**Background**

A university robotics group studies how people react to a machine that moves among them and looks at them. It needs an indoor mobile robot with a pan-tilt sensor head, which students drive from a desk, open up and fit with their own equipment.

**Goals**

- Drive at 1 m/s on level floors and climb ramps of 1:20.
- Keep all driven wheels working when the floor under one of them lies up to 8 mm higher or lower.
- Turn on the spot within a 750 mm circle.
- Look out from between 0.8 and 1.3 m above the floor. Pan ±90° at 90°/s and tilt ±30° at 60°/s.
- Carry 5 kg of added equipment, in a space of at least 190 x 120 x 90 mm with a fused 24 V outlet.
- Run for 5 hours at a mean 90 W from a 24 V supply on board.

**Constraints**

- Twenty robots a year.
- No wider than 520 mm. No more than 65 kg without added equipment, with fixed holds for two people.
- Slow down and stop unaided for a person's legs, ahead or behind. Stop on touching low objects in front.
- Emergency stops within reach from front and rear, which leave the computer running. One person must be able to roll the stopped robot by hand.
- The edge of the moving head may press a finger with 50 N at most.
- The group supplies a fanless 12 V computer, 180 x 125 x 60 mm with VESA 100 holes, and a USB depth camera, 270 x 44 x 32 mm and 380 g, with two M4 threads 95 mm apart.
- Batteries, boards and computer must be reachable with hand tools.
- The maker is a small sheet-metal and machine shop. It can't pay for injection moulds or press tools, and two people assemble each robot.

---

**What the floor and the load ask**

With its payload the robot weighs about 60 kg. A 1:20 ramp takes 589 N x 0.05 = 29 N, an acceleration of 0.5 m/s² takes 30 N, and rolling at 2% takes 12 N. That makes 71 N, or 2.7 N m at each 150 mm wheel. The chosen gear motors give 5.5 N m at 128 rpm, which is 1 m/s.

The head is light work by comparison. About 4 kg of neck and head at a mean radius of 0.1 m, brought to 90°/s in 0.2 s, asks 0.04 x 7.9 = 0.3 N m. Sensor height and stopping set the layout more than power does.

**Choices that shape the robot**

| Question | Chosen | Weighed against it | Why that loses |
|---|---|---|---|
| Support | Two drive wheels amidships, a castor at each corner | Castors at the rear only | With the centre of mass about 34 mm behind the axle and 301 high, it tips forward at 9.81 x 34/301 = 1.1 m/s². The brakes reach twice that |
| Wheel mounting | A sprung cradle for each wheel | Wheels fixed in the frame | Four castors hold the frame up, so a dip leaves the wheel hanging |
| Motors | Side by side, axes 76 mm apart | End to end on one line | Each is 212 mm deep. With 15 mm to the hub and a 34 mm wheel, that is 522 mm across the tyres |
| Obstacles | Laser scanners plus a bumper | Bumper alone | Stopping from 1 m/s at 2.2 m/s² takes 230 mm of stroke |
| Batteries | Two 12 V, 28 Ah lead gel | A lithium pack of about 4 kg | 12 kg less at 124 mm from the rear castors' contact takes away 15 N m of the 38 N m that hold the nose down |
| Head drives | Motor beside a hollow shaft, with a belt | Motor on the axis | Its solid shaft stands where the cables must pass |

**Keeping both tyres on the floor**

Each motor bolts to a welded cradle, and both cradles swing on one 15 mm axle 195 mm behind the wheels. A spring 112 mm from that axle presses with 122 N, which gives 122 x 112/195 = 70 N at the wheel. The cradle's own weight brings it to about 110 N. The rate at the wheel is 4.9 x (112/195)² = 1.6 N/mm, so an 8 mm dip costs only 13 N. Rubber rings stop the travel at about 10 mm each way.

The wheel stands 124 mm outside its outer bush, and the two bushes are only 39.5 mm apart. I estimate 140 MPa in the C45 axle when half the laden robot stands on one wheel. That needs a load test.

The springs take less than half the weight, and the castors hold the pitch with the rest.

**Stopping before contact, and on contact**

A scanner hangs under each end of the skirt. The front one's outer field, 800 mm deep, slows the robot to 0.3 m/s. Its inner field, 200 mm deep, blocks forward drive. Slowing within the 600 mm between them takes (1 − 0.09)/(2 x 0.6) = 0.76 m/s². Reverse is held to 0.3 m/s throughout, with an inner field of its own.

The bumper catches what lies below the scanners' plane. Two 10 mm rods slide 20 mm in PTFE-filled acetal bushes, because plain acetal could jam on a hit at one end. At the end of the stroke the bumper plate nests on the frame's corners, so rods and switches take no collision.

**A tower that opens for its users**

Four 30 mm slotted posts, 672 mm long, stand on the deck. Shelves, boards, tray and side shells hang on them, and slot nuts let the group move things. A folded sheet tower would fix every height.

Brackets arched over the batteries leave a window 244 mm high, through which a 175 mm battery goes out sideways. The lifting grips bolt to the rear posts behind hand holes, so the skins carry no lift.

The payload tray is 3 mm sheet across a 220 mm span. With 50 N in the middle, 2,750 N mm on 172 mm³ between its holes gives 16 MPa.

**Turning the head without winding its cables**

Pan and tilt share one set of drive parts: a stepper with a 5:1 gearbox, a 14 to 42 tooth belt and two 25 mm bearings. Both shafts have an 18 mm bore. The driver's current limit gives 0.3 N m x 5 x 0.8 x 3 = 3.6 N m, rated as 3.5 N m peak. At the drum's inner edge, 77.5 mm out, that presses with 45 N. Continuous ratings are 2 N m for pan and 2.5 N m for tilt.

Six cables of 3 to 3.5 mm pass the pan shaft and twist below it. Three go on through the tilt shaft. USB-C plugs, 12 x 6.5 mm, pass both bores.

**Materials and processes for twenty a year**

| Pieces | Material | Process and what it asks |
|---|---|---|
| Frame, cradles, bumper steel | Mild steel S235, 3 to 8 mm; tube 30 x 2 | Laser, brake, saw, weld, powder coat; bush seats finished in line after welding |
| Deck, top plate, shelves, brackets, console, neck box | Aluminium 5052-H32, 2 to 4 mm | Laser and brake; threads are tapped or come with clinch nuts |
| Posts | Aluminium 6063-T6 profile | Sawn, tapped at the ends |
| Hubs, housing, large pulleys, yoke, turret | Aluminium 6061-T6 | Turned or milled; bearing seats to size |
| Pan and tilt shafts | Free-cutting steel 11SMnPb30 | Turned, flats milled |
| Pivot axle | Steel C45 | Turned, tapped, flats milled |
| Skirt, side shells | ABS, 2.5 mm | Thermoformed; draft, and oversize holes for growth |
| Brow, roof, guards, pads, head shells | PA12 | Powder printed; no tools, so feet and ribs are built in |
| Visor | Resin | Printed translucent |

Motors, castors, tyres, bearings, belts, scanners, switches, batteries and converter are bought.

**Power that fails to a stop**

Both stop buttons lie in series with the drive relay's coil, while the computer has its own supply. One button is on the front console. The other stands on the roof behind the neck, outside the circle that the depth camera sweeps. The wheel brakes close without current. A flush roof button, held down, opens them for pushing.

The main supply lead and those of the front stop, bumper and front scanner run along the deck in clips. Each drive's leads flex between deck and cradle.

**Building it and getting back in**

The frame is welded first. Cradles, axle, motors and wheels are joined on the bench and go in from below, followed by bumper and castors. Deck and posts come next, then boards, shelves and top plate. Neck and head are built aside and lowered into the pan bearings. The skirt drops over the head, then batteries, side shells and rear cover go on.

Seven screws free a side shell and open the way to a battery. The pan motor is the awkward one: the front half of the neck box comes off, but the rear half can only slide back 26 mm under the turret. That just clears the motor, which then leaves sideways once the right shell is off.

**Verdict on each target**

| Target | Verdict |
|---|---|
| 1 m/s; ramp 1:20 | Met: 128 rpm on 150 mm wheels; 2.7 of 5.5 N m, or of 4 N m once limited |
| 8 mm under one wheel | Met: about 10 mm each way |
| 750 mm circle; 520 mm wide | Met: under 644 mm; 464 mm |
| Cameras at 0.8 to 1.3 m | Met: 0.94 to 1.17 m |
| Pan and tilt | Ranges met; speeds to be tested |
| 5 kg and its space | Met: 213 x 137 mm flat, about 100 mm high, with 24 V outlet |
| 5 h at 90 W | Met by calculation: 450 of 672 Wh |
| 65 kg | 55 kg estimated; to be weighed |
| Holds for two | Missed: the hand holes are only 70 mm wide, and the grips sit 117 mm behind the centre of mass, so the robot hangs about 14° forward. Longer grips must sit over that centre, behind holes for a whole hand |
| Stop for legs | To be tested; the scanners are not safety-rated. Rated ones must replace them, at more cost; the smallest are about 100 mm wide, so their room in the 54 mm notches of frame and deck has to be worked out |
| Stop on touch | Missed at full speed, and for objects under 37 mm high, which pass below the bumper. From 0.3 m/s with payload the brakes alone need 0.09/(2 x 2.2) = 20 mm, the whole stroke; to be tested. The slow speed must drop to 0.2 m/s (9 mm), the bumper reach as low as ramps and 8 mm rises in the floor allow, and a third scanner, tilted down, slow the robot for low objects; its view is to be tested |
| Stops front and rear | Rear met. Front missed: its button is only 0.28 m above the floor, so one must stoop; it must move up to the brow |
| Rolling by hand | The brakes open while the batteries hold charge, but the push that the gearboxes ask is to be tested; missed when the batteries are flat, so a reserve battery must feed the release |
| 50 N at the head's edge | 45 N by calculation, with a gearbox efficiency of 80%; a better gearbox would press harder, so the motors must be cut to 0.2 N m, which gives 0.2 x 5 x 3/0.0775 = 39 N without losses and leaves room for the head's own weight; to be tested |
| Supplied computer and depth camera | Met: VESA 100 holes in the lower shelf; two holes 95 mm apart in the camera's bracket |
| Access with hand tools | Met |

Three weak spots remain. At rated torque the nose is held down by about 38 N m against 38 N m asked, so there is no margin. Tyres with a friction of 0.8 or less slip first; on grippier floors the controller must limit torque. The wheel drivers' own limit must fall to 4 N m, which asks 28 N m. A sideways push of some 30 N at head height can lift the far castors. Side skids within the 520 mm, high enough to pass over a floor that lies 8 mm higher, must catch the lean; their clearance and the overturning push have to be worked out. The bay's front is open, so boards and plugs are exposed to dust and fingers. A vented cover must close it.

The model below has none of these changes yet.

- Holding up release: skids, bay cover, torque limits, scanners, slow speed, bumper, front stop, grips, reserve battery

design.py (build123d, millimetres) builds the pieces and their assembly, and ends with product, the parts list, where each made piece names the folder of its shop programs. Its other words: bodies: what moves as one, the first standing still; joins: how the copies of a body hold; joints: a tree, each at 0 in the pose drawn; stops: copies that meet at the end of a range; couples: gears, screws, belts and cables; followers: pushed along until they touch; rolls: how it runs on the floor; springs: their two ends; cables: drawn only; order: each copy with the way it comes from, and how far; show: about six seconds of the product at work; along: threaded on before the wire is fixed; carries: the load of its use; yearly: how many are made in a year; spec: the ratings, loads, sizes and flows of such a product; drives: what moves each axis; tools: tool points with their payload. Part 1 of 5:

FILE: design.py
"""Indoor research mobile robot: two driven wheels, an open equipment bay and a pan-tilt sensor head."""

import functools
import math

from build123d import *


# ---------------------------------------------------------------- sizes

# Wheel drive: 150 wheels on the shafts of two sealed parallel-shaft gear motors, which lie side by side across the frame
WHEEL_D, WHEEL_W, WHEEL_X, RIM_D, RIM_HOLES = 150, 34, 152, 120, (74, 25)
AXLE_Z = WHEEL_D / 2
AXLE_D, AXLE_PLAY, AXLE_L, AXLE_SHOULDER, AXLE_INSIDE, AXLE_THREAD = 20, 0.02, 25, 25, 20, 16
HUB_RECESS, END_WASHER = (30, 8), (28, 3)
KEY_W, KEY_L, KEY_SEAT, KEY_TOP = 6, 20, 3.5, 12.8  # parallel key DIN 6885
GEARBOX, GEARBOX_T, GEARBOX_BOLTS, GEARBOX_THREAD, GEARBOX_PILOT = 60, 44, 44, 12, 36
MOTOR_D, MOTOR_OFFSET, MOTOR_END, MOTOR_CAP, MOTOR_LEADS, LEAD_OUTLET = 54, 38, 212, 58, 187, (16, 12, 20)
GUARD_R, GUARD_FOOT, GUARD_SCREW_Y = 80, 5, 86

# A castor at each corner; the front pair stands as far out as the bumper's stroke lets it swing
FRONT_CASTOR, REAR_CASTOR, CASTOR_BOLTS, CASTOR_D, CASTOR_TRAIL, CASTOR_FLANGE = (100, -140), (140, 198), (60, 50), 75, 24, 5

# Each drive rides on a sprung cradle of its own, so that each wheel keeps its grip on a floor that isn't level. The two take less than half the weight,
# so that the castors hold the pitch against rated torque and brakes. They swing side by side on one axle, which hangs in elastic bushes
ARM_X, ARM_T, ARM_H, ARM_SLOT, PIVOT_Y, PIVOT_Z, CRADLE_DROP, CRADLE_RISE = 137, 8, 58, 26, 195, 50, 3, 3  # the last two in degrees
WHEEL_RISE = round(PIVOT_Y * math.sin(math.radians(CRADLE_RISE)))
CROSS_TUBE, CROSS_WALL, CROSS_Y, CROSS_Z, SEAT_L = 30, 2, 114, 85, 60
LINK_EYE, LINK_HOOK, LINK_H, LINK_PLAY = 28, (8, 5), 16, 0.3  # the hook's width before the tube, and over it
PIVOT_AXLE_D, PIVOT_AXLE_PLAY, PIVOT_AXLE_L, PIVOT_AXLE_THREAD, PIVOT_LEAD_IN, PIVOT_FLATS = 15, 0.03, 100, 16, 0.8, (13, 10, 30)  # spanner size, width and place of the flats
LINK_BUSH, THRUST_WASHER = (17, 23, 1), (28, 1)  # wrapped bush ISO 3547: its seat and its flange; axial washer AS 1528
LINK_XS = (THRUST_WASHER[1] / 2 + LINK_BUSH[2], PIVOT_AXLE_L / 2 - LINK_BUSH[2] - ARM_T)  # the inner face of each of a cradle's links
CROSS_L, SEAT_PLATE = ARM_X - LINK_XS[0], (LINK_XS[1] - LINK_XS[0] - ARM_T, SEAT_L)
PIVOT_D, PIVOT_L, PIVOT_THREAD, PIVOT_BUSH, PIVOT_PLAY = 10, 10, (8, 13), (22, 7, 28, 2), 0.5  # shoulder screw ISO 7379; the bush's barrel and flange
COIL_X = (sum(LINK_XS) + ARM_T) / 2
COIL_Y, COIL_WIRE, COIL_D, COIL_TURNS, COIL_FREE = 83, 2.8, 28, 8, 69  # 4.9 N/mm and 122 N: about 110 N on each wheel
GUIDE_D, GUIDE_STEM, GUIDE_SPIGOT, GUIDE_STEP, GUIDE_L, GUIDE_THREAD, GUIDE_HOLE, STOP_RING_T = 20, 12, (10, 4), 33.5, 59.5, 20, 16, 4

# Welded frame and its deck. The castors swing under its rails, and deep side panels guard the wheels
FRAME_Z, RAIL_Z, FRAME_TOP, FRAME_T, RIB_T, TAPPED_T = 30, 78, 120, 3, 5, 6
FRAME_X, FRAME_FRONT, FRAME_REAR, FRONT_CORNER, REAR_CORNER, FRAME_END_X = 194, -192, 236, 66, 16, 100
SIDE_PANEL = [(-115, RAIL_Z), (-95, FRAME_Z), (120, FRAME_Z), (150, RAIL_Z)]
FRONT_LOBE, RIB_LOBE = (54, 34), (62, 46, 57)  # half widths, then the height of the lower edge
FRONT_RIB_Y, REAR_RIB_Y, HANGER_EYE, SPINE_YS, FRONT_PLATE_X = -105, 137, 38, (67, 170), 40
HANGER_X = PIVOT_AXLE_L / 2 + PIVOT_PLAY + PIVOT_BUSH[3]
FRONT_PLATE_SCREWS, REAR_PLATE_SCREWS, SPINE_SCREW = [(50, -176), (172, -117)], [(72, 220), (174, 153)], (30, 158)
DECK_T, DECK_INSET = 4, 16
DECK_TOP = FRAME_TOP + DECK_T
SWITCH_LEAD_Y, MOTOR_WAY_Y, GROMMET, HARNESS_X, HARNESS_YS = -125, -80, 24, 138, (-62, 112)

# A laser scanner looks out under each end of the skirt. Its inner field, 200 deep and as wide as the robot, stops travel that way;
# the front one's outer field, 800 deep, slows the robot to 0.3 m/s
SCANNER_YS, SCANNER_Z, SCANNER_BASE, SCANNER_HEAD, SCANNER_PLAY = (-196, 240), 110, (50, 36), (44, 24), 2
SCANNER_SCREW_X, SCANNER_SCREW_Z, SCANNER_FOOT, SCANNER_FOOT_SCREW = 17, 28, 22, 14

BUMPER_Y, BUMPER_R, BUMPER_ARC, BUMPER_Z, BUMPER_TOP, RUBBER_T = 9, 264, 44, 37, 83, 8
BUMPER_BACK, BUMPER_BACK_W, BUMPER_TRAVEL, BUMPER_EAR_X = -217, 112, 20, 165
ROD_X, ROD_Z, ROD_D, ROD_L, ROD_STUD, ROD_WASHER_T, SWITCH_X, SWITCH_Z = 40, 70, 10, 123, 12, 2, 18, 48
BUSH_D, BUSH_PRESS, BUSH_BORE, BUSH_L, BUSH_FLANGE, BUSH_BARB = 14, 0.08, 10.3, 10, (18, 2), (14.6, 5.4)  # a loose fit on bright bar, as two rods share the slide
SPRING_WIRE, SPRING_D, SPRING_COILS, SPRING_FREE = 1.0, 13, 18, 105
CLIP_GROOVE, CLIP_T, PLUNGER_GAP, SWITCH_BODY, SWITCH_BARREL = (8, 1.05), 1, 1, (34, 17, 28), 9
SPRING_START = FRAME_FRONT + BUSH_L + CLIP_T + ROD_WASHER_T
SPRING_FITTED = FRONT_RIB_Y - BUSH_FLANGE[1] - SPRING_START

# Skirt: plan at its lower edge, and how far it draws in at each height
COVER_T = 2.5
SKIRT_FRONT, SKIRT_REAR, SKIRT_CORNERS, SKIRT_CORNER_R = -228, 274, ((220, -192), (233, 222)), 60
SKIRT_ROWS = [(105, 0), (222, 7), (268, 18)]
SKIRT_TOP, SKIRT_EDGE_R, SKIRT_OPENING = SKIRT_ROWS[-1][0], 7, 44
PAD_W, PAD_H, PAD_OUTER_H, PAD_PROUD, PAD_GAP, PAD_ZS, PAD_SCREW_XS = 128, 37, 25, 11, 10, (144, 190), (35, 100)
LEDGE_X, LEDGE_Z, LEDGE_H, LEDGE_PROUD = 135, 212, 5, (7, 4)  # above the pads; proud in the middle and at the ends
BEEPER_AT, BEEPER_PITCH, BEEPER_D = (158, 140), 10, 4
BEEPER, BEEPER_DEPTH = (23, 16, 26), 26  # behind its holes
PILLAR_D, PILLAR_THREAD, PILLARS = 12, 10, [(s * x, y) for x, y in ((179, -165), (199, 150)) for s in (-1, 1)]
PILLAR_L = SKIRT_TOP - COVER_T - DECK_TOP

# Torso skin: plan of its waist, then rows of (height, draw-in of front, side and rear)
TORSO_FRONT, TORSO_REAR, TORSO_Z, TORSO_TOP = -148, 225, 300, 826
CHEEK_X, CHEEK_ANGLE, BACK_X, BACK_ANGLE, TORSO_CORNER_R = 60, 15, 90, 5, 28
TORSO_SIDE = (203, 221, 222)
TORSO_KICK = [(240, -40, 0, 0), (362, 0, 0, 0)]
TORSO_SHOULDER = [(662, 0, 0, 0), (680, 0, 0.4, 0), (698, 0, 1.6, 0), (716, 0, 3.6, 0), (734, 0, 6.4, 0), (752, 1, 10, 1), (769, 3.5, 14, 4),
                  (785, 7, 19, 9), (799, 12, 24, 15), (811, 19, 30, 23), (820, 28, 38, 33), (826, 39, 48, 44), (829, 52, 61, 57)]
ROOF_DRAFT = 1.5
BAY_X, BAY_TOP, SEAM = 95, 718, 1  # the brow is a piece of its own, with a seam to each side shell
NOTCH_W, NOTCH_Y, NAME_PLATE = 66, -114, (60, 88, 2)
HAND_HOLE_AT, HAND_HOLE = (150, 748), (70, 52)
BRACKET_ZS, CHEEK_SCREW_XS, BROW_SCREW_AT, BROW_TAB = (487, 714), (146, 164), (103, 785), (40, 18, 12)
BACK_SCREW_X, BACK_SPLIT, BROW_END, ROOF_START = 150, 745, -66, 80
BROW_FEET, ROOF_FEET = [(-60, -74), (60, -74)], [(-60, 100), (60, 100), (-60, 160), (60, 160)]
RELEASE_AT = (10, 135)  # the button that frees the brakes while it is held, on the roof behind the neck box

# Upright frame, shelves and batteries
POST, POST_X, POST_YS, TOP_PLATE_Z, TOP_PLATE_T = 30, 95, (-68, 172), 796, 4
POST_SLOT = [(3.1, 0), (3.1, 2.5), (8, 2.5), (8, 5.5), (3.5, 10)]  # half width and depth of the slot
POST_CORE, POST_THREAD = 5, 16
POSTS = [(s * POST_X, y) for y in POST_YS for s in (-1, 1)]
POST_OUT = POST_X + POST / 2
PAN_Z = TOP_PLATE_Z + TOP_PLATE_T
SHEET_T, BEND_R, THICK_T, THICK_R = 2, 2.5, 3, 3.5
BRACKET_H, BRACKET_REACH, SHELF_YS, SHELF_SCREW_YS, SHELF_RISE, SHELF_LIP, TONGUE_W, DOOR_SCREW_X = 30, 173, (15, 152), (35, 132), 18, 30, 140, 50
BRACKET_RISE, BRACKET_LEG = 40, 40  # the lower brackets arch over the batteries' way out
SHELF_ZS = (BRACKET_ZS[0] + BRACKET_RISE, BRACKET_ZS[1])
SHELF_WAY, SHELF_GROMMET, DUCT, DUCT_Y = (48, 174), 32, (40, 100, 20), 70
COMPUTER, COMPUTER_AT, COMPUTER_BOLTS = (180, 125, 60), (0, 84), (100, 100)
FRONT_PORTS, REAR_PORTS, PORT_RISE, DATA_PLUG = (-55, -30, -10, 10), (-60, -38, -16, 6), 24, (14, 30, 11)  # USB and booted RJ45 plugs
SMALL_UNIT, SMALL_UNIT_ATS, SMALL_UNIT_BOLTS = (84, 70, 26), [(-52, 100), (52, 100)], 60
FAN, FAN_Z, FAN_BOLTS = (80, 25), 625, 71.5
SOCKET_XS, SOCKET_Z, SOCKET_L, SOCKET_WINDOW, SOCKET_LIP = (0, -45, 45), 490, 28, 30, 75  # USB, Ethernet and battery gauge: in the lower shelf's lip, behind windows of the rear cover
TRAY_Z, TRAY_LIP, TRAY_SCREW, TRAY_GRID = 625, 26, 15, (25, 7, 5)
GRIP_AT, GRIP_D, GRIP_L, GRIP_THREAD, GRIP_SCREW_ZS = (174, 774), 16, 72, 16, (742, 782)
BATTERY, BATTERY_X, BATTERY_Y, TERMINAL_AT, STRAP = (125, 165, 175), 63.5, 50, (35, 60), (80, 25, 18)
TERMINAL, NEST_PLAY, NEST_W, NEST_T, NEST_SCREW_X, NEST_EAR, BATTERY_LIFT = (14, 5), 1, 5, 5, 68, 19, 154
CLAMP_LEGS, CLAMP_SCREW, FOAM, FOAM_SQUEEZE = (17, 30), 18, (10, 130, 3), 0.9
BATTERY_TOP = DECK_TOP + BATTERY[2]
CLAMP_Z = BATTERY_TOP + FOAM[2] - FOAM_SQUEEZE

# Console and bay
CONSOLE_X, CONSOLE_FRONT, CONSOLE_Z, CONSOLE_TOP, CONSOLE_SCREW_ZS = 150, -172, 250, 316, (280, 304)
CONSOLE_Y = POST_YS[0] - POST / 2
STOP_AT, MAIN_SWITCH_AT, SOCKET_AT, FUSE_ATS, FUSE_BOLTS = (0, -126), (52, -130), (-64, 280), [(0, 304), (48, 304)], 32
PANEL_HOLE = 22.3  # for 22 mm controls to IEC 60947-5-1
RACK_Y, RACK_ZS, RACK_SCREW_ZS = POST_YS[0] + POST / 2, (310, 770), (340, 545, 750)
BOARD_W, BOARD_T, BOARD_EDGE, STANDOFF, PLUG_ROW, RACK_SLOT = 140, 1.6, 5, 10, 16, (116, 12, 8)
BOARDS = {"Wheel driver": (90, (329, 446)), "Stepper driver": (44, (552, 612)), "Controller": (80, (672,))}  # height, and each lower edge
POWER_W, POWER_H, POWER_Z, PLATE_MARGIN = 150, 136, 305, 7  # the power board hangs between the rear posts, out of the batteries' way, and faces the rear cover
PLATE_Y = POST_YS[1] - POST / 2 - SHEET_T
POWER_PROPS = [(-22, 54), (8, 131)]  # further standoffs, beside the plugs that go in hard
PLUGS = {  # the middle of each plug on its board
    "Wheel driver": {"supply": (-44, PLUG_ROW), "motor": (-27, PLUG_ROW), "brake": (-10, PLUG_ROW), "encoder": (22, PLUG_ROW), "control": (-59, 54)},
    "Stepper driver": {"supply": (-34, PLUG_ROW), "motor": (26, PLUG_ROW), "home": (46, PLUG_ROW), "control": (-54, 22)},
    "Controller": {"left": (-56, 28), "right": (-42, 28), "pan": (-56, 57), "tilt": (-42, 57), "sense": (26, PLUG_ROW), "lamp": (44, PLUG_ROW), "usb": (0, 66)},
    "Power board": {"battery": (-38, 56), "beeper": (-52, 10), "stop": (-38, 10), "rear scanner": (-18, 10), "front scanner": (4, 10), "bumper": (24, 10), "charger": (38, 10),
                    "fan": (-66, 36), "gauge": (-66, 24), "release": (64, 78), "neck stop": (64, 92), "sense": (59, 110),
                    "left": (-6, 124), "right": (-22, 124), "pan": (22, 124), "tilt": (38, 124), "converter": (-40, 124), "payload": (-58, 124)},
    "Lamp board": {"supply": (-56, 0)},
}
PLUG_SIZES = {"Battery plug": (15.6, 8.2, 24), "Power plug": (8.9, 8.5, 16.5), "Motor plug": (12.8, 8.5, 16.5), "Two-pole plug": (7.4, 5.8, 9.8), "Three-pole plug": (9.9, 5.8, 9.8),
              "Four-pole plug": (12.4, 5.8, 9.8), "Five-pole plug": (14.9, 5.8, 9.8), "Six-pole plug": (17.4, 5.8, 9.8), "Eight-pole plug": (22.4, 5.8, 9.8),
              "Small two-pole plug": (5.9, 4.5, 8), "Small three-pole plug": (7.9, 4.5, 8), "Ribbon plug": (8.9, 20.3, 15)}
VH_PITCH, XH_PITCH, XT_PITCH = 3.96, 2.5, 7.2
BOARD_PLUGS = {  # XT60, JST VH, XH and PH, and IDC 2 x 5
    "Wheel driver": {"supply": "Power plug", "motor": "Motor plug", "brake": "Three-pole plug", "encoder": "Four-pole plug", "control": "Ribbon plug"},
    "Stepper driver": {"supply": "Two-pole plug", "motor": "Four-pole plug", "home": "Three-pole plug", "control": "Ribbon plug"},
    "Controller": {**dict.fromkeys(("left", "right", "pan", "tilt"), "Ribbon plug"), "sense": "Eight-pole plug", "lamp": "Two-pole plug"},
    "Power board": {"battery": "Battery plug", **dict.fromkeys(("left", "right"), "Power plug"), **dict.fromkeys(("converter", "payload"), "Motor plug"),
                    **dict.fromkeys(("bumper", "charger"), "Two-pole plug"), **dict.fromkeys(("stop", "neck stop"), "Three-pole plug"), **dict.fromkeys(("pan", "tilt"), "Four-pole plug"),
                    "rear scanner": "Five-pole plug", "front scanner": "Six-pole plug", "sense": "Eight-pole plug",
                    **dict.fromkeys(("fan", "gauge", "beeper"), "Small two-pole plug"), "release": "Small three-pole plug"},
}

# Neck
BOX, BOX_Y, BOX_TOP = (252, 172, 45), 4, 872
NECK_STOP_AT, POD_W, POD_L, POD_TOP, POD_NOTCH = (-120, 140), 48, 24, 834, 32  # behind the box, outside the sweep of the depth camera
TOP_WAY, BOX_SPACERS = (72, 48), [(-78, -48), (78, -48), (-88, 20), (-45, 72), (45, 72)]
TURRET_D, TURRET_RECESS, TURRET_Z, TURRET_H, TURRET_WEB, TURRET_EDGE_R = 116, 106, 874, 30, 10, 7
TURRET_TOP = TURRET_Z + TURRET_H
PAN_POSE, PAN_RANGE, TILT_RANGE, TILT_Z = -12, 90, 30, 1050
YOKE_X, YOKE_T, YOKE_W, YOKE_R, YOKE_SCREW_Y, YOKE_DOWEL_Y, TIE_Z = 36, 10, 40, 33, 13, 5, 945
YOKE_DEPTHS, DOWEL_SLIP, TIE_CLIP = (12, 8, 10), 4.1, (12, 4, 1.5)  # foot screws, dowels and tie screws; the clip's screw, bore and wall
YOKE_OUT, YOKE_MID = YOKE_X + YOKE_T, YOKE_X + YOKE_T / 2
BAR, BAR_Y, BAR_Z, BAR_SCREW_X = (270, 44, 32), -54, 922, 47.5
CAMERA_PORT, USB_PLUG, USB_WINDOW, USB_SLOT = 20, (12, 15, 6.5), (20, 12), (9, 14)  # every lead has a USB-C plug at its camera, which passes both shafts

# Pan and tilt share motor, belt, pulleys, bearings, home switch and stop pins
BEARING_BORE, BEARING_D, BEARING_W, BEARING_SEAT = 25, 37, 7, 36.98  # 6805, pressed into its seat by the outer ring; the shafts slide in
BELT_PITCH, BELT_W, BELT_CENTRES, SMALL_TEETH, LARGE_TEETH, PITCH_LINE = 5, 9, 55.5, 14, 42, 0.57  # HTD 5M, 260 long
SMALL_R, LARGE_R = (round(n * BELT_PITCH / math.tau - PITCH_LINE, 2) for n in (SMALL_TEETH, LARGE_TEETH))
PULLEY_HUB, PULLEY_FACE, PULLEY_HUB_D, PULLEY_SCREW, GROOVE_R, GROOVE_DEPTH = 8.5, 11, 40, 5.2, 1.65, 2.1
PULLEY_L = PULLEY_HUB + PULLEY_FACE
STEPPER_PILOT, STEPPER_BOLTS, STEPPER_SHAFT, BELT_TAKE_UP, PILOT_SLOT, SCREW_SLOT, SHAFT_WAY = 22, 28, 8, 2, 22.2, 3.4, 9
SLOT_THROAT, STEPPER_WASHER_T = 3, 0.5  # the screws stand too near the pilot for a web, so their slots open into it, and washers bridge them
PIN_R, PIN_D, PIN_L, PIN_SEAT, PIN_PROUD, PIN_OVER = 27, 4, 16, 3.98, 6, 12
HOME_PIN_L, HOME_ANGLE, SWITCH_GAP, SWITCH_L = 12, 40, 0.6, 26  # home lies at one end of the range, so the search always runs one way and ends before the stop
SWITCH_PROUD = PULLEY_L - HOME_PIN_L - SWITCH_GAP
BELT_GUARD, BELT_GUARD_T, BELT_GUARD_FOOT, BELT_GUARD_SCREWS = (38, 20.5, 24), 2, 3, [(86, -8), (86, 8)]
HOUSING_D, HOUSING_H, HOUSING_FLANGE, HOUSING_BOLTS, HOUSING_SPIGOT, HOUSING_NOTCH, SHOULDER_BORE = 46, 58, (114, 8), 100, 66, 41, 33
SHAFT_BORE, SHAFT_SLIP, SHAFT_FLAT, FLAT_W, SHAFT_SHOULDER, SPACER_COLLAR = 18, 24.98, 11.7, 8, 28.5, (32, 2)
PAN_FLANGE, PAN_BOLTS, PAN_PILOT, PAN_PILOT_H, PAN_THREAD, PAN_RELIEF, PAN_SHAFT_Z = (56, 8), 42, 28, 4, 8, (22.8, 3), 767
HUB_D, HUB_FLANGE, HUB_BOLTS, HUB_PILOT, HUB_SCREW_X, SHAFT_WINDOW = 40, (58, 6), 48, 32, 76, (40, 13)

# Head
HEAD_R, HEAD_X, CAP_R, CAP_DEPTH, CAP_SCREW_R = 80, 96, 82, 40, 58
NECK_SLOT_X, NECK_SLOT, HEAD_SPLIT = 72, (52, 64), 10
VISOR_L, VISOR_R, VISOR_AT, VISOR_ANGLE = 158, 24, 66, 24
LENS_Z, BALL_Y, BALL_Z, BALL_D = -20, -10, 116, 48
DISC_T, SHELL_SCREW_R, SHELL_SCREW_ANGLE, DISC_HOLE_R = 3, 72, 55, 48
LAMP_BOARD, LAMP_AT, LAMP_SCREW_X, CAMERA_Y, CAMERA_SCREW_X = (150, 24), 68, 69, -62, 18
BALL_FOOT, BALL_THREAD, BALL_LEAD_X = HEAD_R + 2, (6.35, 1.27), -12  # tripod socket 1/4-20 UNC

# Fasteners
CLEAR = {3: 3.4, 4: 4.5, 5: 5.5, 6: 6.6}
CLINCH = {3: (4.2, 6.3, 1.5), 4: (5.4, 7.9, 2)}  # shank, body, height
INSERT, INSERT_DEPTH = (5, 6), COVER_T + 0.2  # heat-set insert M4, and its face under the torso's skin
PILOT = 2.3  # for 2.9 mm thread-forming screws

X, Y, Z = Vector(1, 0, 0), Vector(0, 1, 0), Vector(0, 0, 1)
UP = (Align.CENTER, Align.CENTER, Align.MIN)
DOWN = (Align.CENTER, Align.CENTER, Align.MAX)
SIDES = (-1, 1)


# ---------------------------------------------------------------- modelling helpers

def sin(a):
    return math.sin(math.radians(a))


def cos(a):
    return math.cos(math.radians(a))


def tan(a):
    return math.tan(math.radians(a))


def at(point, way=Z, across=None):
    """A place whose z axis points along way."""
    return Location(Plane(origin=point, z_dir=way, x_dir=across))


def grid(w, h, x=0, y=0):
    return [(x + i * w / 2, y + j * h / 2) for i in SIDES for j in SIDES]


def both_hands(points):
    return [(s * x, y) for x, y in points for s in SIDES]


def ring(d, count, start=0):
    return [(d / 2 * cos(start + 360 * k / count), d / 2 * sin(start + 360 * k / count)) for k in range(count)]


def drill(points, way, d, depth, point=False):
    """Holes that start at the points and run along way; point: they end in a drill's cone."""
    with Locations(*[at(p, way) for p in points]):
        Cylinder(d / 2, depth, align=UP, mode=Mode.SUBTRACT)
        if point:
            with Locations((0, 0, depth)):
                Cone(d / 2, 0, 0.3 * d, align=UP, mode=Mode.SUBTRACT)


def tap(points, way, d, depth):
    """Blind tapped holes, with the tap drill three pitches deeper."""
    pitch = {4: 0.7, 5: 0.8, 6: 1, 8: 1.25}[d]
    drill(points, way, d, depth)
    drill(points, way, d - pitch, depth + 3 * pitch, point=True)


def turned(profile):
    """The half section of a round piece about z, from (radius, z) corners."""
    with BuildSketch(Plane.XZ) as half:
        Polygon(*profile, align=None)
    return half.sketch


def folded(points, t=SHEET_T, r=BEND_R):
    """The section of bent sheet, from the corners of its middle line."""
    with BuildSketch() as section:
        with BuildLine():
            FilletPolyline(*points, radius=r + t / 2)
        trace(line_width=t)
    return section.sketch


def holes(points, d):
    """Round holes in the sketch at hand."""
    with Locations(*points):
        Circle(d / 2, mode=Mode.SUBTRACT)


# ---------------------------------------------------------------- frame

CORNER_X, RAIL_H, INNER_X, CASTOR_H = FRAME_X - FRAME_T / 2 - FRONT_CORNER, FRAME_TOP - RAIL_Z, FRAME_X - FRAME_T, FRAME_TOP - TAPPED_T
ROD_HOLES, COILS, CASTOR_SPOTS = both_hands([(ROD_X, ROD_Z)]), both_hands([(COIL_X, COIL_Y)]), both_hands([FRONT_CASTOR, REAR_CASTOR])
SCANNER_WAY = SCANNER_BASE[0] + 2 * SCANNER_PLAY
NEST_WINDOW = (2 * (BATTERY_X + NEST_PLAY) + BATTERY[0], BATTERY[1] + 2 * NEST_PLAY)
NEST_SCREWS = grid(2 * NEST_SCREW_X, NEST_WINDOW[1] + 2 * NEST_EAR, 0, BATTERY_Y)


def make_right_frame_side():
    x, front, rear = FRAME_X - FRAME_T / 2, FRAME_FRONT + FRAME_T / 2, FRAME_REAR - FRAME_T / 2
    line = [(FRAME_END_X, front), (CORNER_X, front), (x, front + FRONT_CORNER), (x, rear - REAR_CORNER), (x - REAR_CORNER, rear), (HANGER_X, rear)]
    with BuildPart() as side:
        extrude(Pos(0, 0, RAIL_Z) * folded(line, FRAME_T, FRAME_T), RAIL_H, dir=Z)
        with BuildSketch(Plane.YZ.offset(INNER_X)) as panel:
            Polygon(*SIDE_PANEL, align=None)
            fillet(panel.vertices().group_by(Axis.Y)[0], 10)
        extrude(amount=FRAME_T)
    return side.part


def make_left_frame_side():
    return mirror(make_right_frame_side(), Plane.YZ)


def rail(half_length):
    """An upright rail in the sketch at hand, whose origin lies on the floor."""
    with Locations((0, RAIL_Z + RAIL_H / 2)):
        Rectangle(2 * half_length, RAIL_H)


def make_frame_front():
    """A lobe between the castors carries the bumper's bushes and switches; the scanner hangs in the notch."""
    half, low = FRONT_LOBE
    with BuildPart() as plate:
        with BuildSketch():
            rail(FRAME_END_X)
            with Locations((0, (low + FRAME_TOP) / 2)):
                RectangleRounded(2 * half, FRAME_TOP - low, 8)
            with Locations((0, FRAME_TOP)):
                RectangleRounded(SCANNER_WAY, 2 * (FRAME_TOP - SCANNER_Z + SCANNER_HEAD[1] + SCANNER_PLAY), 3, mode=Mode.SUBTRACT)
            holes(ROD_HOLES, BUSH_D)
            holes(both_hands([(SWITCH_X, SWITCH_Z)]), 12.5)
        extrude(amount=RIB_T)
    return plate.part


def make_front_rib():
    root, tip, low = RIB_LOBE
    with BuildPart() as rib:
        with BuildSketch():
            rail(INNER_X)
            Polygon((-root, RAIL_Z), (-tip, low), (tip, low), (root, RAIL_Z), align=None)
            holes(ROD_HOLES, BUSH_D)
        extrude(amount=RIB_T)
    return rib.part


def make_rear_rib():
    """The spine lies in its notch."""
    with BuildPart() as rib:
        with BuildSketch():
            rail(INNER_X)
            with Locations((0, FRAME_TOP)):
                Rectangle(2 * HANGER_X + 0.6, 2 * TAPPED_T, mode=Mode.SUBTRACT)
        extrude(amount=RIB_T)
    return rib.part


def make_pivot_hanger():
    """Runs from the rear rib to the frame's end; x of the sketch points to the rear."""
    start, end, r = REAR_RIB_Y + RIB_T, FRAME_REAR - FRAME_T, HANGER_EYE / 2
    with BuildPart() as hanger:
        with BuildSketch() as outline:
            Polygon((start, FRAME_TOP), (start, RAIL_Z), (PIVOT_Y - r, PIVOT_Z - r), (PIVOT_Y + r, PIVOT_Z - r), (end, RAIL_Z), (end, FRAME_TOP), align=None)
            fillet(outline.vertices().group_by(Axis.Y)[0], 15)
            holes([(PIVOT_Y, PIVOT_Z)], PIVOT_BUSH[0])
        extrude(amount=RIB_T)
    return hanger.part


def make_spine():
    """Reaches forward over the rear rib and seats the cradles' springs."""
    with BuildPart() as spine:
        with BuildSketch():
            with Locations((0, sum(SPINE_YS) / 2)):
                RectangleRounded(2 * HANGER_X, SPINE_YS[1] - SPINE_YS[0], 4)
            holes(both_hands([SPINE_SCREW]), 6)
            holes(COILS, GUIDE_SPIGOT[0] + 0.2)
        extrude(amount=TAPPED_T)
    return spine.part


def castor_plate(corners, castor, screws, reliefs=()):
    """Fills a corner of the frame, and is tapped for castor and deck. One blank serves both hands."""
    with BuildPart() as plate:
        with BuildSketch() as outline:
            Polygon(*corners, align=None)
            fillet(outline.vertices(), FRAME_T + 1)
            holes([*grid(*CASTOR_BOLTS, *castor), *screws], 6)
            for point, d in reliefs:
                holes([point], d)
        extrude(amount=TAPPED_T / 2, both=True)
    return plate.part


CORNER_INSET = FRAME_T / 2 / cos(45)


def make_front_castor_plate():
    front = FRAME_FRONT + RIB_T
    x = CORNER_X + RIB_T - FRAME_T / 2 - CORNER_INSET
    return castor_plate([(FRONT_PLATE_X, front), (x, front), (INNER_X, front + INNER_X - x), (INNER_X, FRONT_RIB_Y), (FRONT_PLATE_X, FRONT_RIB_Y)], FRONT_CASTOR, FRONT_PLATE_SCREWS)


def make_rear_castor_plate():
    """With room for a post's screw and a nut of the battery nest."""
    x, front, rear, corner = HANGER_X + RIB_T, REAR_RIB_Y + RIB_T, FRAME_REAR - FRAME_T, REAR_CORNER - FRAME_T + CORNER_INSET
    return castor_plate([(x, front), (INNER_X, front), (INNER_X, rear - corner), (INNER_X - corner, rear), (x, rear)], REAR_CASTOR, REAR_PLATE_SCREWS,
                        [(POSTS[-1], 12), (NEST_SCREWS[-1], 9)])


DECK_SCREWS = both_hands([*FRONT_PLATE_SCREWS, *REAR_PLATE_SCREWS, SPINE_SCREW])
MOTOR_WAY_X = MOTOR_LEADS - ARM_X
DECK_GROMMETS = [*both_hands([(MOTOR_WAY_X, MOTOR_WAY_Y)]), (0, SWITCH_LEAD_Y)]
WHEEL_MID, WHEEL_SLOT = WHEEL_X + WHEEL_W / 2, (WHEEL_W + 10, 146)
GUARD_SCREWS = grid(2 * WHEEL_MID, 2 * GUARD_SCREW_Y)
SCANNER_BACK = SCANNER_BASE[0] / 2
SCANNER_FEET = both_hands([(SCANNER_SCREW_X, y - s * (SCANNER_BACK + SCANNER_FOOT_SCREW)) for s, y in zip(SIDES, SCANNER_YS)])
HARNESS_SCREWS = both_hands([(HARNESS_X + s * TIE_CLIP[0], y) for s, y in zip(SIDES, HARNESS_YS)])
DECK_NUTS = [*NEST_SCREWS, *GUARD_SCREWS, *SCANNER_FEET, *HARNESS_SCREWS]


def make_deck():
    with BuildPart() as deck:
        with BuildSketch():
            add(skirt_plan(DECK_INSET))
            with Locations(*[(s * WHEEL_MID, 0) for s in SIDES]):
                RectangleRounded(*WHEEL_SLOT, 5, mode=Mode.SUBTRACT)
            with Locations(*[(0, y) for y in SCANNER_YS]):
                RectangleRounded(SCANNER_WAY, SCANNER_WAY, 3, mode=Mode.SUBTRACT)
            holes([*DECK_SCREWS, *POSTS], CLEAR[6])
            holes(PILLARS, CLEAR[4])
            holes(DECK_NUTS, CLINCH[4][0])
            holes([p for castor in CASTOR_SPOTS for p in grid(*CASTOR_BOLTS, *castor)], 8)  # room for the tips of the castors' screws
            holes(DECK_GROMMETS, GROMMET)
        extrude(amount=DECK_T)
    return deck.part


def make_scanner():
    """Hangs head down and looks toward -y; z = 0 is the underside of its base."""
    (side, base_h), (head_d, head_h) = SCANNER_BASE, SCANNER_HEAD
    with BuildPart() as scanner:
        with BuildSketch():
            RectangleRounded(side, side, 4)
        extrude(amount=base_h)
        Cylinder(head_d / 2, head_h, align=DOWN)
        fillet(scanner.edges().sort_by(Axis.Z)[0], 2)
        drill([(s * SCANNER_SCREW_X, SCANNER_BACK, SCANNER_SCREW_Z) for s in SIDES], -Y, 3, 6)
    return scanner.part


def make_scanner_bracket():
    """y = 0 is the scanner's back, and z = 0 the deck's face."""
    mid, rise = SHEET_T / 2, SCANNER_Z - DECK_TOP
    with BuildPart() as bracket:
        extrude(Plane.YZ * folded([(mid, rise + SCANNER_BASE[1]), (mid, mid), (SCANNER_FOOT, mid)]), SCANNER_BASE[0] / 2, both=True)
        drill([(s * SCANNER_SCREW_X, 0, rise + SCANNER_SCREW_Z) for s in SIDES], Y, CLEAR[3], SHEET_T)
        drill([(s * SCANNER_SCREW_X, SCANNER_FOOT_SCREW, 0) for s in SIDES], Z, CLEAR[4], SHEET_T)
    return bracket.part


def make_beeper():
    """Sounds toward -y."""
    with BuildPart() as beeper:
        Box(*BEEPER, align=UP)
        fillet(beeper.edges().filter_by(Axis.Z), 2)
        drill([(0, -BEEPER[1] / 2, BEEPER_AT[1] - DECK_TOP)], Y, 5, 2)
    return beeper.part


def make_wheel_guard():
    """A hood over the wheel's slot, which keeps fingers and leads off the tyre; z = 0 is the deck's face."""
    width, axle = WHEEL_SLOT[0], (0, 0, AXLE_Z + WHEEL_RISE - DECK_TOP)
    with BuildPart() as guard:
        with BuildSketch():
            RectangleRounded(width + 2 * COVER_T, 2 * GUARD_SCREW_Y + 16, 5)
            holes([(0, s * GUARD_SCREW_Y) for s in SIDES], CLEAR[4])
        extrude(amount=GUARD_FOOT)
        with Locations(at(axle, X)):
            Cylinder(GUARD_R + COVER_T, width + 2 * COVER_T)
            Cylinder(GUARD_R, width, mode=Mode.SUBTRACT)
        split(bisect_by=Plane.XY)
    return guard.part


# ---------------------------------------------------------------- wheel drive

SEAT_Z = CROSS_Z - CROSS_TUBE / 2
COIL_FITTED = CASTOR_H - SEAT_Z
HUB_START = WHEEL_X - ARM_X


def make_cradle_arm():
    """The wheel's axis is z, and the tube lies toward +x. The motor's shaft comes in through the slot."""
    end, heel = CROSS_Y + CROSS_TUBE / 2 + 3, SEAT_Z - 3 - AXLE_Z
    with BuildPart() as arm:
        with BuildSketch() as outline:
            Polygon((-GEARBOX / 2, -ARM_H / 2), (GEARBOX / 2, -ARM_H / 2), (end, heel), (end, ARM_H / 2), (-GEARBOX / 2, ARM_H / 2), align=None)
            fillet(outline.vertices(), 4)
            holes([(0, 0)], GEARBOX_PILOT + 0.2)
            Rectangle(ARM_SLOT, ARM_H, align=(Align.CENTER, Align.MAX), mode=Mode.SUBTRACT)
            holes(grid(GEARBOX_BOLTS, GEARBOX_BOLTS), CLEAR[5])
        extrude(amount=ARM_T)
    return arm.part


def make_cradle_link():
    """Hooks round three sides of the tube and reaches to the pivot, which is z; x points to the rear."""
    front, rear, seat, r = CROSS_Y - CROSS_TUBE / 2 - PIVOT_Y, CROSS_Y + CROSS_TUBE / 2 + 4 - PIVOT_Y, SEAT_Z - PIVOT_Z, LINK_EYE / 2
    (hook_w, hook_h), jaw, tip = LINK_HOOK, seat + CROSS_TUBE + LINK_PLAY, front + CROSS_TUBE - 2 * CROSS_WALL
    with BuildPart() as link:
        with BuildSketch() as outline:
            Polygon((0, -r), (0, r), (rear, seat), (front, seat), (front, jaw), (tip, jaw), (tip, jaw + hook_h), (front, jaw + hook_h), (front - hook_w, jaw),
                    (front - hook_w, seat - LINK_H), align=None)
            fillet(outline.vertices().sort_by_distance((front + hook_w, (seat + jaw) / 2))[:2], 3)
            Circle(r)
            holes([(0, 0)], LINK_BUSH[0])
        extrude(amount=ARM_T)
    return link.part


def make_cradle_tube():
    with BuildPart() as tube:
        with BuildSketch(Plane.YZ):
            RectangleRounded(CROSS_TUBE, CROSS_TUBE, 2 * CROSS_WALL)
            RectangleRounded(CROSS_TUBE - 2 * CROSS_WALL, CROSS_TUBE - 2 * CROSS_WALL, CROSS_WALL, mode=Mode.SUBTRACT)
        extrude(amount=CROSS_L / 2, both=True)
    return tube.part


def make_spring_seat():
    """Lies under the cradle's tube and ties its two links together; z is the spring's axis."""
    width, length = SEAT_PLATE
    with BuildPart() as seat:
        with BuildSketch():
            with Locations((0, CROSS_Y + CROSS_TUBE / 2 - length / 2 - 2 - COIL_Y)):
                RectangleRounded(width, length, 5)
            holes([(0, 0)], GUIDE_HOLE)
        extrude(amount=RIB_T)
    return seat.part


def make_spring_guide():
    """Hangs from the spine at z = 0. Its step and its end carry the rubber rings that stop the cradle."""
    r, stem, (spigot_d, spigot_l) = GUIDE_D / 2, GUIDE_STEM / 2, GUIDE_SPIGOT
    with BuildPart() as guide:
        revolve(turned([(0, -spigot_l), (spigot_d / 2 - 0.5, -spigot_l), (spigot_d / 2, 0.5 - spigot_l), (spigot_d / 2, 0), (r, 0), (r, GUIDE_STEP - 1), (r - 1, GUIDE_STEP),
                        (stem, GUIDE_STEP), (stem, GUIDE_L - 0.5), (stem - 0.5, GUIDE_L), (0, GUIDE_L)]))
        tap([(0, 0, GUIDE_L)], -Z, 6, GUIDE_THREAD)
    return guide.part


def coil_spring(d, wire, length):
    with BuildPart() as spring:
        Cylinder(d / 2, length, align=UP)
        drill([(0, 0, 0)], Z, d - 2 * wire, length)
    return spring.part


def make_cradle_spring():
    return coil_spring(COIL_D, COIL_WIRE, COIL_FITTED)


def make_pivot_axle():
    """Carries both cradles. A spanner holds it by its flats while the pivot screws are driven into its ends."""
    (across, width, place), end = PIVOT_FLATS, PIVOT_AXLE_L / 2
    with BuildPart() as axle:
        Cylinder((PIVOT_AXLE_D - PIVOT_AXLE_PLAY) / 2, PIVOT_AXLE_L)
        chamfer(axle.edges().filter_by(GeomType.CIRCLE), PIVOT_LEAD_IN)
        for s in SIDES:
            tap([(0, 0, s * end)], -s * Z, PIVOT_THREAD[0], PIVOT_AXLE_THREAD)
        with Locations(*[at((s * across / 2, 0, place), s * X, Z) for s in SIDES]):
            Box(width, PIVOT_AXLE_D, PIVOT_AXLE_D, align=UP, mode=Mode.SUBTRACT)
    return axle.part


def make_link_bush():
    """z = 0 is the link's face, on which the flange stands."""
    (d, flange_d, flange_h), bore = LINK_BUSH, PIVOT_AXLE_D / 2
    with BuildPart() as bush:
        revolve(turned([(bore + 0.2, -ARM_T), (d / 2 - 0.3, -ARM_T), (d / 2, 0.6 - ARM_T), (d / 2, 0), (flange_d / 2, 0), (flange_d / 2, flange_h), (bore + 0.6, flange_h),
                        (bore, flange_h - 0.6), (bore, 0.3 - ARM_T)]))
    return bush.part


def make_pivot_bush():
    d, length, flange_d, flange_h = PIVOT_BUSH
    r, bore = d / 2 + 0.1, PIVOT_D / 2 + 0.015
    with BuildPart() as bush:
        revolve(turned([(bore, -flange_h), (flange_d / 2, -flange_h), (flange_d / 2, 0), (r, 0), (r, length - 1), (r - 1, length), (bore + 0.3, length), (bore, length - 0.3)]))
    return bush.part


def make_pivot_screw():
    """z = 0 is the end of the shoulder."""
    r, (d, length) = PIVOT_D / 2 - 0.01, PIVOT_THREAD
    return socket_screw(d, length, [(r, 0), (r, PIVOT_L), (8, PIVOT_L), (8, PIVOT_L + 6.3), (7.3, PIVOT_L + 7)], 5, 4)


def parallel_key(width, length):
    with BuildPart() as key:
        with BuildSketch(Plane.YZ):
            SlotOverall(length, width, rotation=90)
        extrude(amount=width)
    return key.part


def sleeve(d, bore, length):
    with BuildPart() as tube:
        Cylinder(d / 2, length, align=UP)
        drill([(0, 0, 0)], Z, bore, length)
        chamfer(tube.edges().filter_by(GeomType.CIRCLE), 0.3)
    return tube.part


def make_wheel_hub():
    bore, rim, recess, floor = AXLE_D / 2, RIM_D / 2, HUB_RECESS[0] / 2, WHEEL_W - HUB_RECESS[1]
    with BuildPart() as hub:
        revolve(turned([(bore, 0.5), (bore + 0.5, 0), (rim - 1, 0), (rim, 1), (rim, WHEEL_W - 1), (rim - 1, WHEEL_W), (recess + 0.5, WHEEL_W), (recess, WHEEL_W - 0.5),
                        (recess, floor), (bore, floor)]))
        drill([(*p, 0) for p in ring(RIM_HOLES[0], 6, 30)], Z, RIM_HOLES[1], WHEEL_W)
        with Locations((KEY_TOP / 2, 0, 0)):
            Box(KEY_TOP, KEY_W, WHEEL_W, align=UP, mode=Mode.SUBTRACT)
    return hub.part


def make_tyre():
    with BuildPart() as tyre:
        Cylinder(WHEEL_D / 2, WHEEL_W, align=UP)
        fillet(tyre.edges().filter_by(GeomType.CIRCLE), 5)
        drill([(0, 0, 0)], Z, RIM_D + 0.1, WHEEL_W)
    return tyre.part


def make_drive_motor():
    """Gearbox, motor, and the brake and encoder in their cap. The shaft leaves the mounting face toward +z, and the motor's axis lies toward +x."""
    r = MOTOR_D / 2
    with BuildPart() as motor:
        with BuildSketch():
            RectangleRounded(GEARBOX, GEARBOX, 8)
            with Locations((MOTOR_OFFSET / 2, 0)):
                SlotCenterToCenter(MOTOR_OFFSET, GEARBOX)
        extrude(amount=-GEARBOX_T)
        Cylinder(GEARBOX_PILOT / 2, 3, align=UP)
        with Locations((MOTOR_OFFSET, 0, 0)):
            Cylinder(r, MOTOR_END - MOTOR_CAP, align=DOWN)
            Cylinder(r - 2, MOTOR_END, align=DOWN)
        with Locations((0, 0, -MOTOR_LEADS)):
            Box(*LEAD_OUTLET, align=(Align.MIN, Align.CENTER, Align.CENTER))
        drill([(*p, 0) for p in grid(GEARBOX_BOLTS, GEARBOX_BOLTS)], -Z, 5, GEARBOX_THREAD)
        drill([(0, 0, 3)], -Z, AXLE_SHOULDER + 0.06, AXLE_INSIDE + 3)
    return motor.part


def make_drive_motor_shaft():
    r, end = (AXLE_D - AXLE_PLAY) / 2, HUB_START + AXLE_L
    with BuildPart() as shaft:
        revolve(turned([(0, -AXLE_INSIDE), (AXLE_SHOULDER / 2, -AXLE_INSIDE), (AXLE_SHOULDER / 2, HUB_START), (r, HUB_START), (r, end - 0.5), (r - 0.5, end), (0, end)]))
        with Locations((AXLE_D / 2 - KEY_SEAT, 0, end - AXLE_L / 2)):
            add(parallel_key(KEY_W, KEY_L), mode=Mode.SUBTRACT)
        drill([(0, 0, end)], -Z, 6, AXLE_THREAD)
    return shaft.part


CASTOR_AXLE = (0, CASTOR_TRAIL, CASTOR_D / 2 - CASTOR_H)


def make_castor_top():
    with BuildPart() as top:
        with BuildSketch():
            RectangleRounded(CASTOR_BOLTS[0] + 16, CASTOR_BOLTS[1] + 16, 8)
            holes(grid(*CASTOR_BOLTS), CLEAR[6])
        extrude(amount=-CASTOR_FLANGE)
        Cylinder(26, 11, align=DOWN)
        Cylinder(6, 20, align=DOWN)
    return top.part


def make_castor_fork():
    """Swivel head and the two legs with the wheel's axle."""
    _, y, z = CASTOR_AXLE
    with BuildPart() as fork:
        with Locations((0, 0, -11)):
            Cylinder(26, 12, align=DOWN)
        with BuildSketch(Plane.YZ):
            Polygon((-18, -22), (18, -22), (y + 10, z + 2), (y + 4, z - 10), (y - 8, z - 8), (-18, -50), align=None)
        extrude(amount=17, both=True)
        with Locations((0, 0, -27)):
            Box(28, 100, 80, align=DOWN, mode=Mode.SUBTRACT)
        with Locations(at(CASTOR_AXLE, X)):
            Cylinder(5, 40)
        drill([(0, 0, 0)], -Z, 12.06, 20)
    return fork.part


def make_castor_wheel():
    with BuildPart() as wheel:
        Cylinder(CASTOR_D / 2, 25)
        fillet(wheel.edges().filter_by(GeomType.CIRCLE), 8)
        Cylinder(10, 27.8)
        Cylinder(5.03, 30, mode=Mode.SUBTRACT)
    return wheel.part


# ---------------------------------------------------------------- bumper

def bumper_arc(r, t, height):
    with BuildPart() as arc:
        with BuildSketch(Plane.YZ.rotated((0, 0, -BUMPER_ARC))):
            with Locations((-r - t / 2, height / 2)):
                Rectangle(t, height)
        revolve(revolution_arc=2 * BUMPER_ARC)
    return arc.part


def make_bumper_band():
    return bumper_arc(BUMPER_R - FRAME_T, FRAME_T, BUMPER_TOP - FRAME_T - BUMPER_Z)


def make_bumper_rubber():
    return bumper_arc(BUMPER_R, RUBBER_T, BUMPER_TOP - BUMPER_Z)


def make_bumper_plate():
    """At the end of the stroke its ears nest on the frame's front corners, so that no collision goes through rods or switches."""
    x, y = BUMPER_R * sin(BUMPER_ARC), -BUMPER_R * cos(BUMPER_ARC)
    back, seat = BUMPER_BACK - FRAME_T - BUMPER_Y, FRAME_FRONT - BUMPER_TRAVEL - BUMPER_Y
    ear, corner = BUMPER_BACK_W / 2 + 2, CORNER_X + FRAME_T / 2 * tan(22.5)
    half = [(0, back), (ear, back), (ear, seat), (corner, seat), (BUMPER_EAR_X, seat + BUMPER_EAR_X - corner), (x, y)]
    with BuildPart() as plate:
        with BuildSketch():
            with BuildLine():
                Polyline(*[(-a, b) for a, b in half[:0:-1]], *half[1:])
                ThreePointArc((x, y), (0, -BUMPER_R), (-x, y))
            make_face()
        extrude(amount=FRAME_T)
    return plate.part

def make_bumper_back():
    with BuildPart() as plate:
        with BuildSketch():
            with Locations((0, (BUMPER_Z + BUMPER_TOP) / 2 - ROD_Z)):
                RectangleRounded(BUMPER_BACK_W, BUMPER_TOP - BUMPER_Z, 4)
            holes([(s * ROD_X, 0) for s in SIDES], CLEAR[6])
        extrude(amount=FRAME_T)
    return plate.part


ROD_R = ROD_D / 2
ROD_GROOVE = FRAME_FRONT + BUSH_L - BUMPER_BACK


def make_bumper_rod():
    root, near, far = CLIP_GROOVE[0] / 2, ROD_GROOVE, ROD_GROOVE + CLIP_GROOVE[1]
    with BuildPart() as rod:
        revolve(turned([(0, -ROD_STUD), (2.4, -ROD_STUD), (3, 0.6 - ROD_STUD), (3, -2), (2.3, -2), (2.3, 0), (ROD_R, 0), (ROD_R, ROD_L - 1), (ROD_R - 1, ROD_L), (0, ROD_L)]))
        revolve(turned([(root, near), (ROD_D, near), (ROD_D, far), (root, far)]), mode=Mode.SUBTRACT)  # for an E-clip DIN 6799
    return rod.part


def make_bumper_bush():
    r, bore, (flange_d, flange_h) = (BUSH_D + BUSH_PRESS) / 2, BUSH_BORE / 2, BUSH_FLANGE
    barb, seat = BUSH_BARB[0] / 2, BUSH_BARB[1]
    with BuildPart() as bush:
        revolve(turned([(bore, -flange_h), (flange_d / 2, -flange_h), (flange_d / 2, 0), (r, 0), (r, seat), (barb, seat), (barb, seat + 0.6), (r - 0.5, BUSH_L), (bore, BUSH_L)]))
    return bush.part


def make_bumper_spring():
    return coil_spring(SPRING_D, SPRING_WIRE, SPRING_FITTED)


def make_bumper_switch():
    with BuildPart() as switch:
        Box(*SWITCH_BODY, align=DOWN)
        Cylinder(6, SWITCH_BARREL, align=UP)
        drill([(0, 0, SWITCH_BARREL)], -Z, 7.06, SWITCH_BARREL + BUMPER_TRAVEL + 2)
    return switch.part


def make_switch_plunger():
    with BuildPart() as plunger:
        Cylinder(3.5, FRAME_FRONT + RIB_T - BUMPER_BACK - PLUNGER_GAP, align=UP)
        fillet(plunger.edges().sort_by(Axis.Z)[-1], 1.5)
    return plunger.part


# ---------------------------------------------------------------- skirt

def skirt_plan(inset):
    (x0, y0), (x1, y1) = SKIRT_CORNERS
    with BuildSketch() as plan:
        with BuildLine():
            ThreePointArc((-x0, y0), (0, SKIRT_FRONT), (x0, y0))
            Line((x0, y0), (x1, y1))
            ThreePointArc((x1, y1), (0, SKIRT_REAR), (-x1, y1))
            Line((-x1, y1), (-x0, y0))
        make_face()
        fillet(plan.vertices(), SKIRT_CORNER_R)
        if inset:
            offset(amount=-inset)
    return plan.sketch


@functools.cache
def skirt_body(wall, below=0):
    """The skirt's outer body, or with wall its room; below carries it on past the lower edge."""
    (z0, in0), (z1, in1), (z2, in2) = SKIRT_ROWS
    rows = [(z0 - below, in0 - below * (in1 - in0) / (z1 - z0)), (z1, in1), (z2 - wall, in2 - wall * (in2 - in1) / (z2 - z1))]
    sections = [Pos(0, 0, z) * skirt_plan(inset + wall) for z, inset in rows]
    with BuildPart() as body:
        loft(sections, ruled=True)
        fillet(body.edges().group_by(Axis.Z)[-1], SKIRT_EDGE_R - wall)
    return body.part


def on_skirt(x, z, depth=0):
    """A place on the skirt's front, depth under its skin, that looks outward."""
    (x0, y0), (z0, in0), (z1, in1) = SKIRT_CORNERS[0], *SKIRT_ROWS[:2]
    sag, lean = y0 - SKIRT_FRONT, math.atan2(in1 - in0, z1 - z0)
    arc_r = (x0 ** 2 + sag ** 2) / (2 * sag)
    r = arc_r - in0 - (z - z0) * math.tan(lean)
    out = Vector(x / r, -math.sqrt(1 - (x / r) ** 2), 0)
    normal = out * math.cos(lean) + Z * math.sin(lean)
    return Plane(origin=Vector(0, SKIRT_FRONT + arc_r, z) + out * r - normal * depth, z_dir=normal)


PAD_SCREWS = [on_skirt(s * x, z, COVER_T) for z in PAD_ZS for s in SIDES for x in PAD_SCREW_XS]
BEEPER_HOLES = [on_skirt(BEEPER_AT[0] + i * BEEPER_PITCH, BEEPER_AT[1] + j * BEEPER_PITCH) for i in (-1, 0, 1) for j in (-1, 0, 1)]


def make_skirt():
    with BuildPart() as skirt:
        add(skirt_body(0))
        add(skirt_body(COVER_T, 5), mode=Mode.SUBTRACT)
        extrude(Pos(0, 0, SKIRT_TOP - 10) * skirt_plan(SKIRT_OPENING), 20, dir=Z, mode=Mode.SUBTRACT)
        drill([(*p, SKIRT_TOP) for p in PILLARS], -Z, CLEAR[5], 4)  # oversize, as the ABS grows more than the deck
        for seat in PAD_SCREWS:
            drill([seat.origin - seat.z_dir], seat.z_dir, CLEAR[3], 6)
        for seat in BEEPER_HOLES:
            drill([seat.origin + seat.z_dir], -seat.z_dir, BEEPER_D, 6)
    return skirt.part


def make_right_pad():
    """Drawn about the skirt's middle, at half the pad's height; both rows take the same pad."""
    z, inner, outer = PAD_ZS[0], PAD_GAP / 2, PAD_GAP / 2 + PAD_W
    home = Pos(-on_skirt(0, z).origin)
    with BuildPart() as pad:
        with BuildSketch(Plane.XZ.offset(-25)) as outline:
            with BuildLine():
                belly = TangentArc((inner, -PAD_H / 2), (outer, PAD_H / 2 - PAD_OUTER_H), tangent=X)
                Polyline(belly @ 1, (outer, PAD_H / 2), (inner, PAD_H / 2), belly @ 0)
            make_face()
            fillet(outline.vertices(), 9)
        extrude(amount=50, dir=-Y)
        with BuildSketch(Plane.XY.offset(-PAD_H)):
            with BuildLine():
                face = ThreePointArc(*[(p.X, p.Y) for x, proud in ((0, PAD_PROUD + 3), (70, PAD_PROUD + 2), (140, PAD_PROUD - 4)) for p in [(home * on_skirt(x, z, -proud).location).position]])
                Polyline(face @ 1, ((face @ 1).X, 30), (0, 30), face @ 0)
            make_face()
        extrude(amount=2 * PAD_H, dir=Z, mode=Mode.INTERSECT)
        fillet(min(pad.faces().filter_by(GeomType.CYLINDER), key=lambda f: f.normal_at().Y).edges(), 4)
        add(home * skirt_body(0), mode=Mode.SUBTRACT)
        for x in PAD_SCREW_XS:
            seat = on_skirt(x, z, 1)
            drill([seat.origin + home.position], seat.z_dir, PILOT, 9)
    return pad.part


def make_left_pad():
    return mirror(make_right_pad(), Plane.YZ)


def make_ledge():
    """A strip above the pads, drawn about the foot of its middle."""
    home, (middle, end) = Pos(-on_skirt(0, LEDGE_Z).origin), LEDGE_PROUD
    with BuildPart() as ledge:
        with BuildSketch():
            with BuildLine():
                edge = ThreePointArc(*[(p.X, p.Y) for x, proud in ((-LEDGE_X, end), (0, middle), (LEDGE_X, end)) for p in [(home * on_skirt(x, LEDGE_Z, -proud).location).position]])
                Polyline(edge @ 1, ((edge @ 1).X, 30), ((edge @ 0).X, 30), edge @ 0)
            make_face()
        extrude(amount=LEDGE_H, dir=Z)
        fillet(ledge.edges().filter_by(GeomType.CIRCLE), 2)
        add(home * skirt_body(0), mode=Mode.SUBTRACT)
    return ledge.part


def make_skirt_pillar():
    r = PILLAR_D / 2
    with BuildPart() as pillar:
        revolve(turned([(0, 0), (r - 0.5, 0), (r, 0.5), (r, PILLAR_L - 0.5), (r - 0.5, PILLAR_L), (0, PILLAR_L)]))
        tap([(0, 0, 0)], Z, 4, PILLAR_THREAD)
        tap([(0, 0, PILLAR_L)], -Z, 4, PILLAR_THREAD)
    return pillar.part


# ---------------------------------------------------------------- torso skin

def cheek_y(x):
    return TORSO_FRONT + (x - CHEEK_X) * tan(CHEEK_ANGLE)


def back_y(x):
    return TORSO_REAR - (x - BACK_X) * tan(BACK_ANGLE)


def torso_section(z, front, side, rear, thin):
    """The torso's plan at one height. The shoulders draw in more at the rear than beside the cheeks."""
    x0, x1, x2 = (x - thin - (side - thin) * share for x, share in zip(TORSO_SIDE, (0.55, 0.9, 1.1)))
    with BuildSketch(Plane.XY.offset(z)) as section:
        with BuildLine():
            cheek = Polyline((CHEEK_X, TORSO_FRONT + front), (x0, cheek_y(x0) + front))
            back = Polyline((x2, back_y(x2) - rear), (BACK_X, TORSO_REAR - rear))
            ThreePointArc(cheek @ 1, (x1, 90), back @ 0)
            mirror(about=Plane.YZ)
            for end in (cheek @ 0, back @ 1):
                Line(end, (-end.X, end.Y))
        make_face()
        fillet([v for v in section.vertices() if abs(v.X) > BAY_X], TORSO_CORNER_R - thin)
    return section.sketch.face()


def torso_sections(rows, wall):
    """A section for each row, moved inward by wall square to the skin."""
    sections = []
    for k, row in enumerate(rows):
        a, b = rows[max(k - 1, 0)], rows[min(k + 1, len(rows) - 1)]
        leans = [math.atan2(b[i] - a[i], b[0] - a[0]) * any(row[1:]) for i in (1, 2, 3)]
        lean = max(sum(leans) / 3, 0)
        drop = wall * math.sin(lean)
        insets = [v + (wall - drop * math.sin(t)) / math.cos(t) for v, t in zip(row[1:], leans)]
        sections.append(torso_section(row[0] - drop, *insets, wall * math.cos(lean)))
    return sections


@functools.cache
def torso_body(wall):
    """The torso's outer body, or with wall its room."""
    kick, shoulder = torso_sections(TORSO_KICK, wall), torso_sections(TORSO_SHOULDER, wall)
    top, far = TORSO_TOP - wall, 300
    with BuildPart() as body:
        loft(kick, ruled=True)
        extrude(kick[-1], TORSO_SHOULDER[0][0] - TORSO_KICK[-1][0], dir=Z)
        loft(shoulder)
        with BuildSketch(Plane.XZ):
            eave = top - (far - BACK_X) * tan(ROOF_DRAFT)
            Polygon((-far, eave), (-BACK_X, top), (BACK_X, top), (far, eave), (far, top + 20), (-far, top + 20), align=None)
        extrude(amount=far, both=True, mode=Mode.SUBTRACT)
    return body.part


def skin_between(x0, x1, y0, y1, z0):
    """The part of the torso's skin that lies in this box."""
    with BuildPart() as skin:
        add(torso_body(0))
        with Locations((x0, y0, z0)):
            Box(x1 - x0, y1 - y0, TORSO_TOP + 10 - z0, align=Align.MIN, mode=Mode.INTERSECT)
        add(torso_body(COVER_T), mode=Mode.SUBTRACT)
    return skin.part


def shell_seats(depth):
    """Where screws hold the right shell to one bracket, at z = 0 and depth under the skin, looking outward."""
    front, rear = Vector(sin(CHEEK_ANGLE), -cos(CHEEK_ANGLE)), Vector(sin(BACK_ANGLE), cos(BACK_ANGLE))
    spots = [*[(Vector(x, cheek_y(x)), front) for x in CHEEK_SCREW_XS], (Vector(BACK_SCREW_X, back_y(BACK_SCREW_X)), rear)]
    return [Plane(origin=p - way * depth, z_dir=way) for p, way in spots]


def brow_seat(side, depth):
    """Where a screw holds a shell's upper corner to the brow, depth under the skin, looking outward."""
    x, z = BROW_SCREW_AT
    k = [row[0] for row in TORSO_SHOULDER].index(z)
    below, row, above = TORSO_SHOULDER[k - 1:k + 2]
    normal = Vector(side * tan(CHEEK_ANGLE), -1, (above[1] - below[1]) / (above[0] - below[0])).normalized()
    return Plane(origin=Vector(side * x, cheek_y(x) + row[1], z) - normal * depth, x_dir=(cos(CHEEK_ANGLE), side * sin(CHEEK_ANGLE), 0), z_dir=normal)
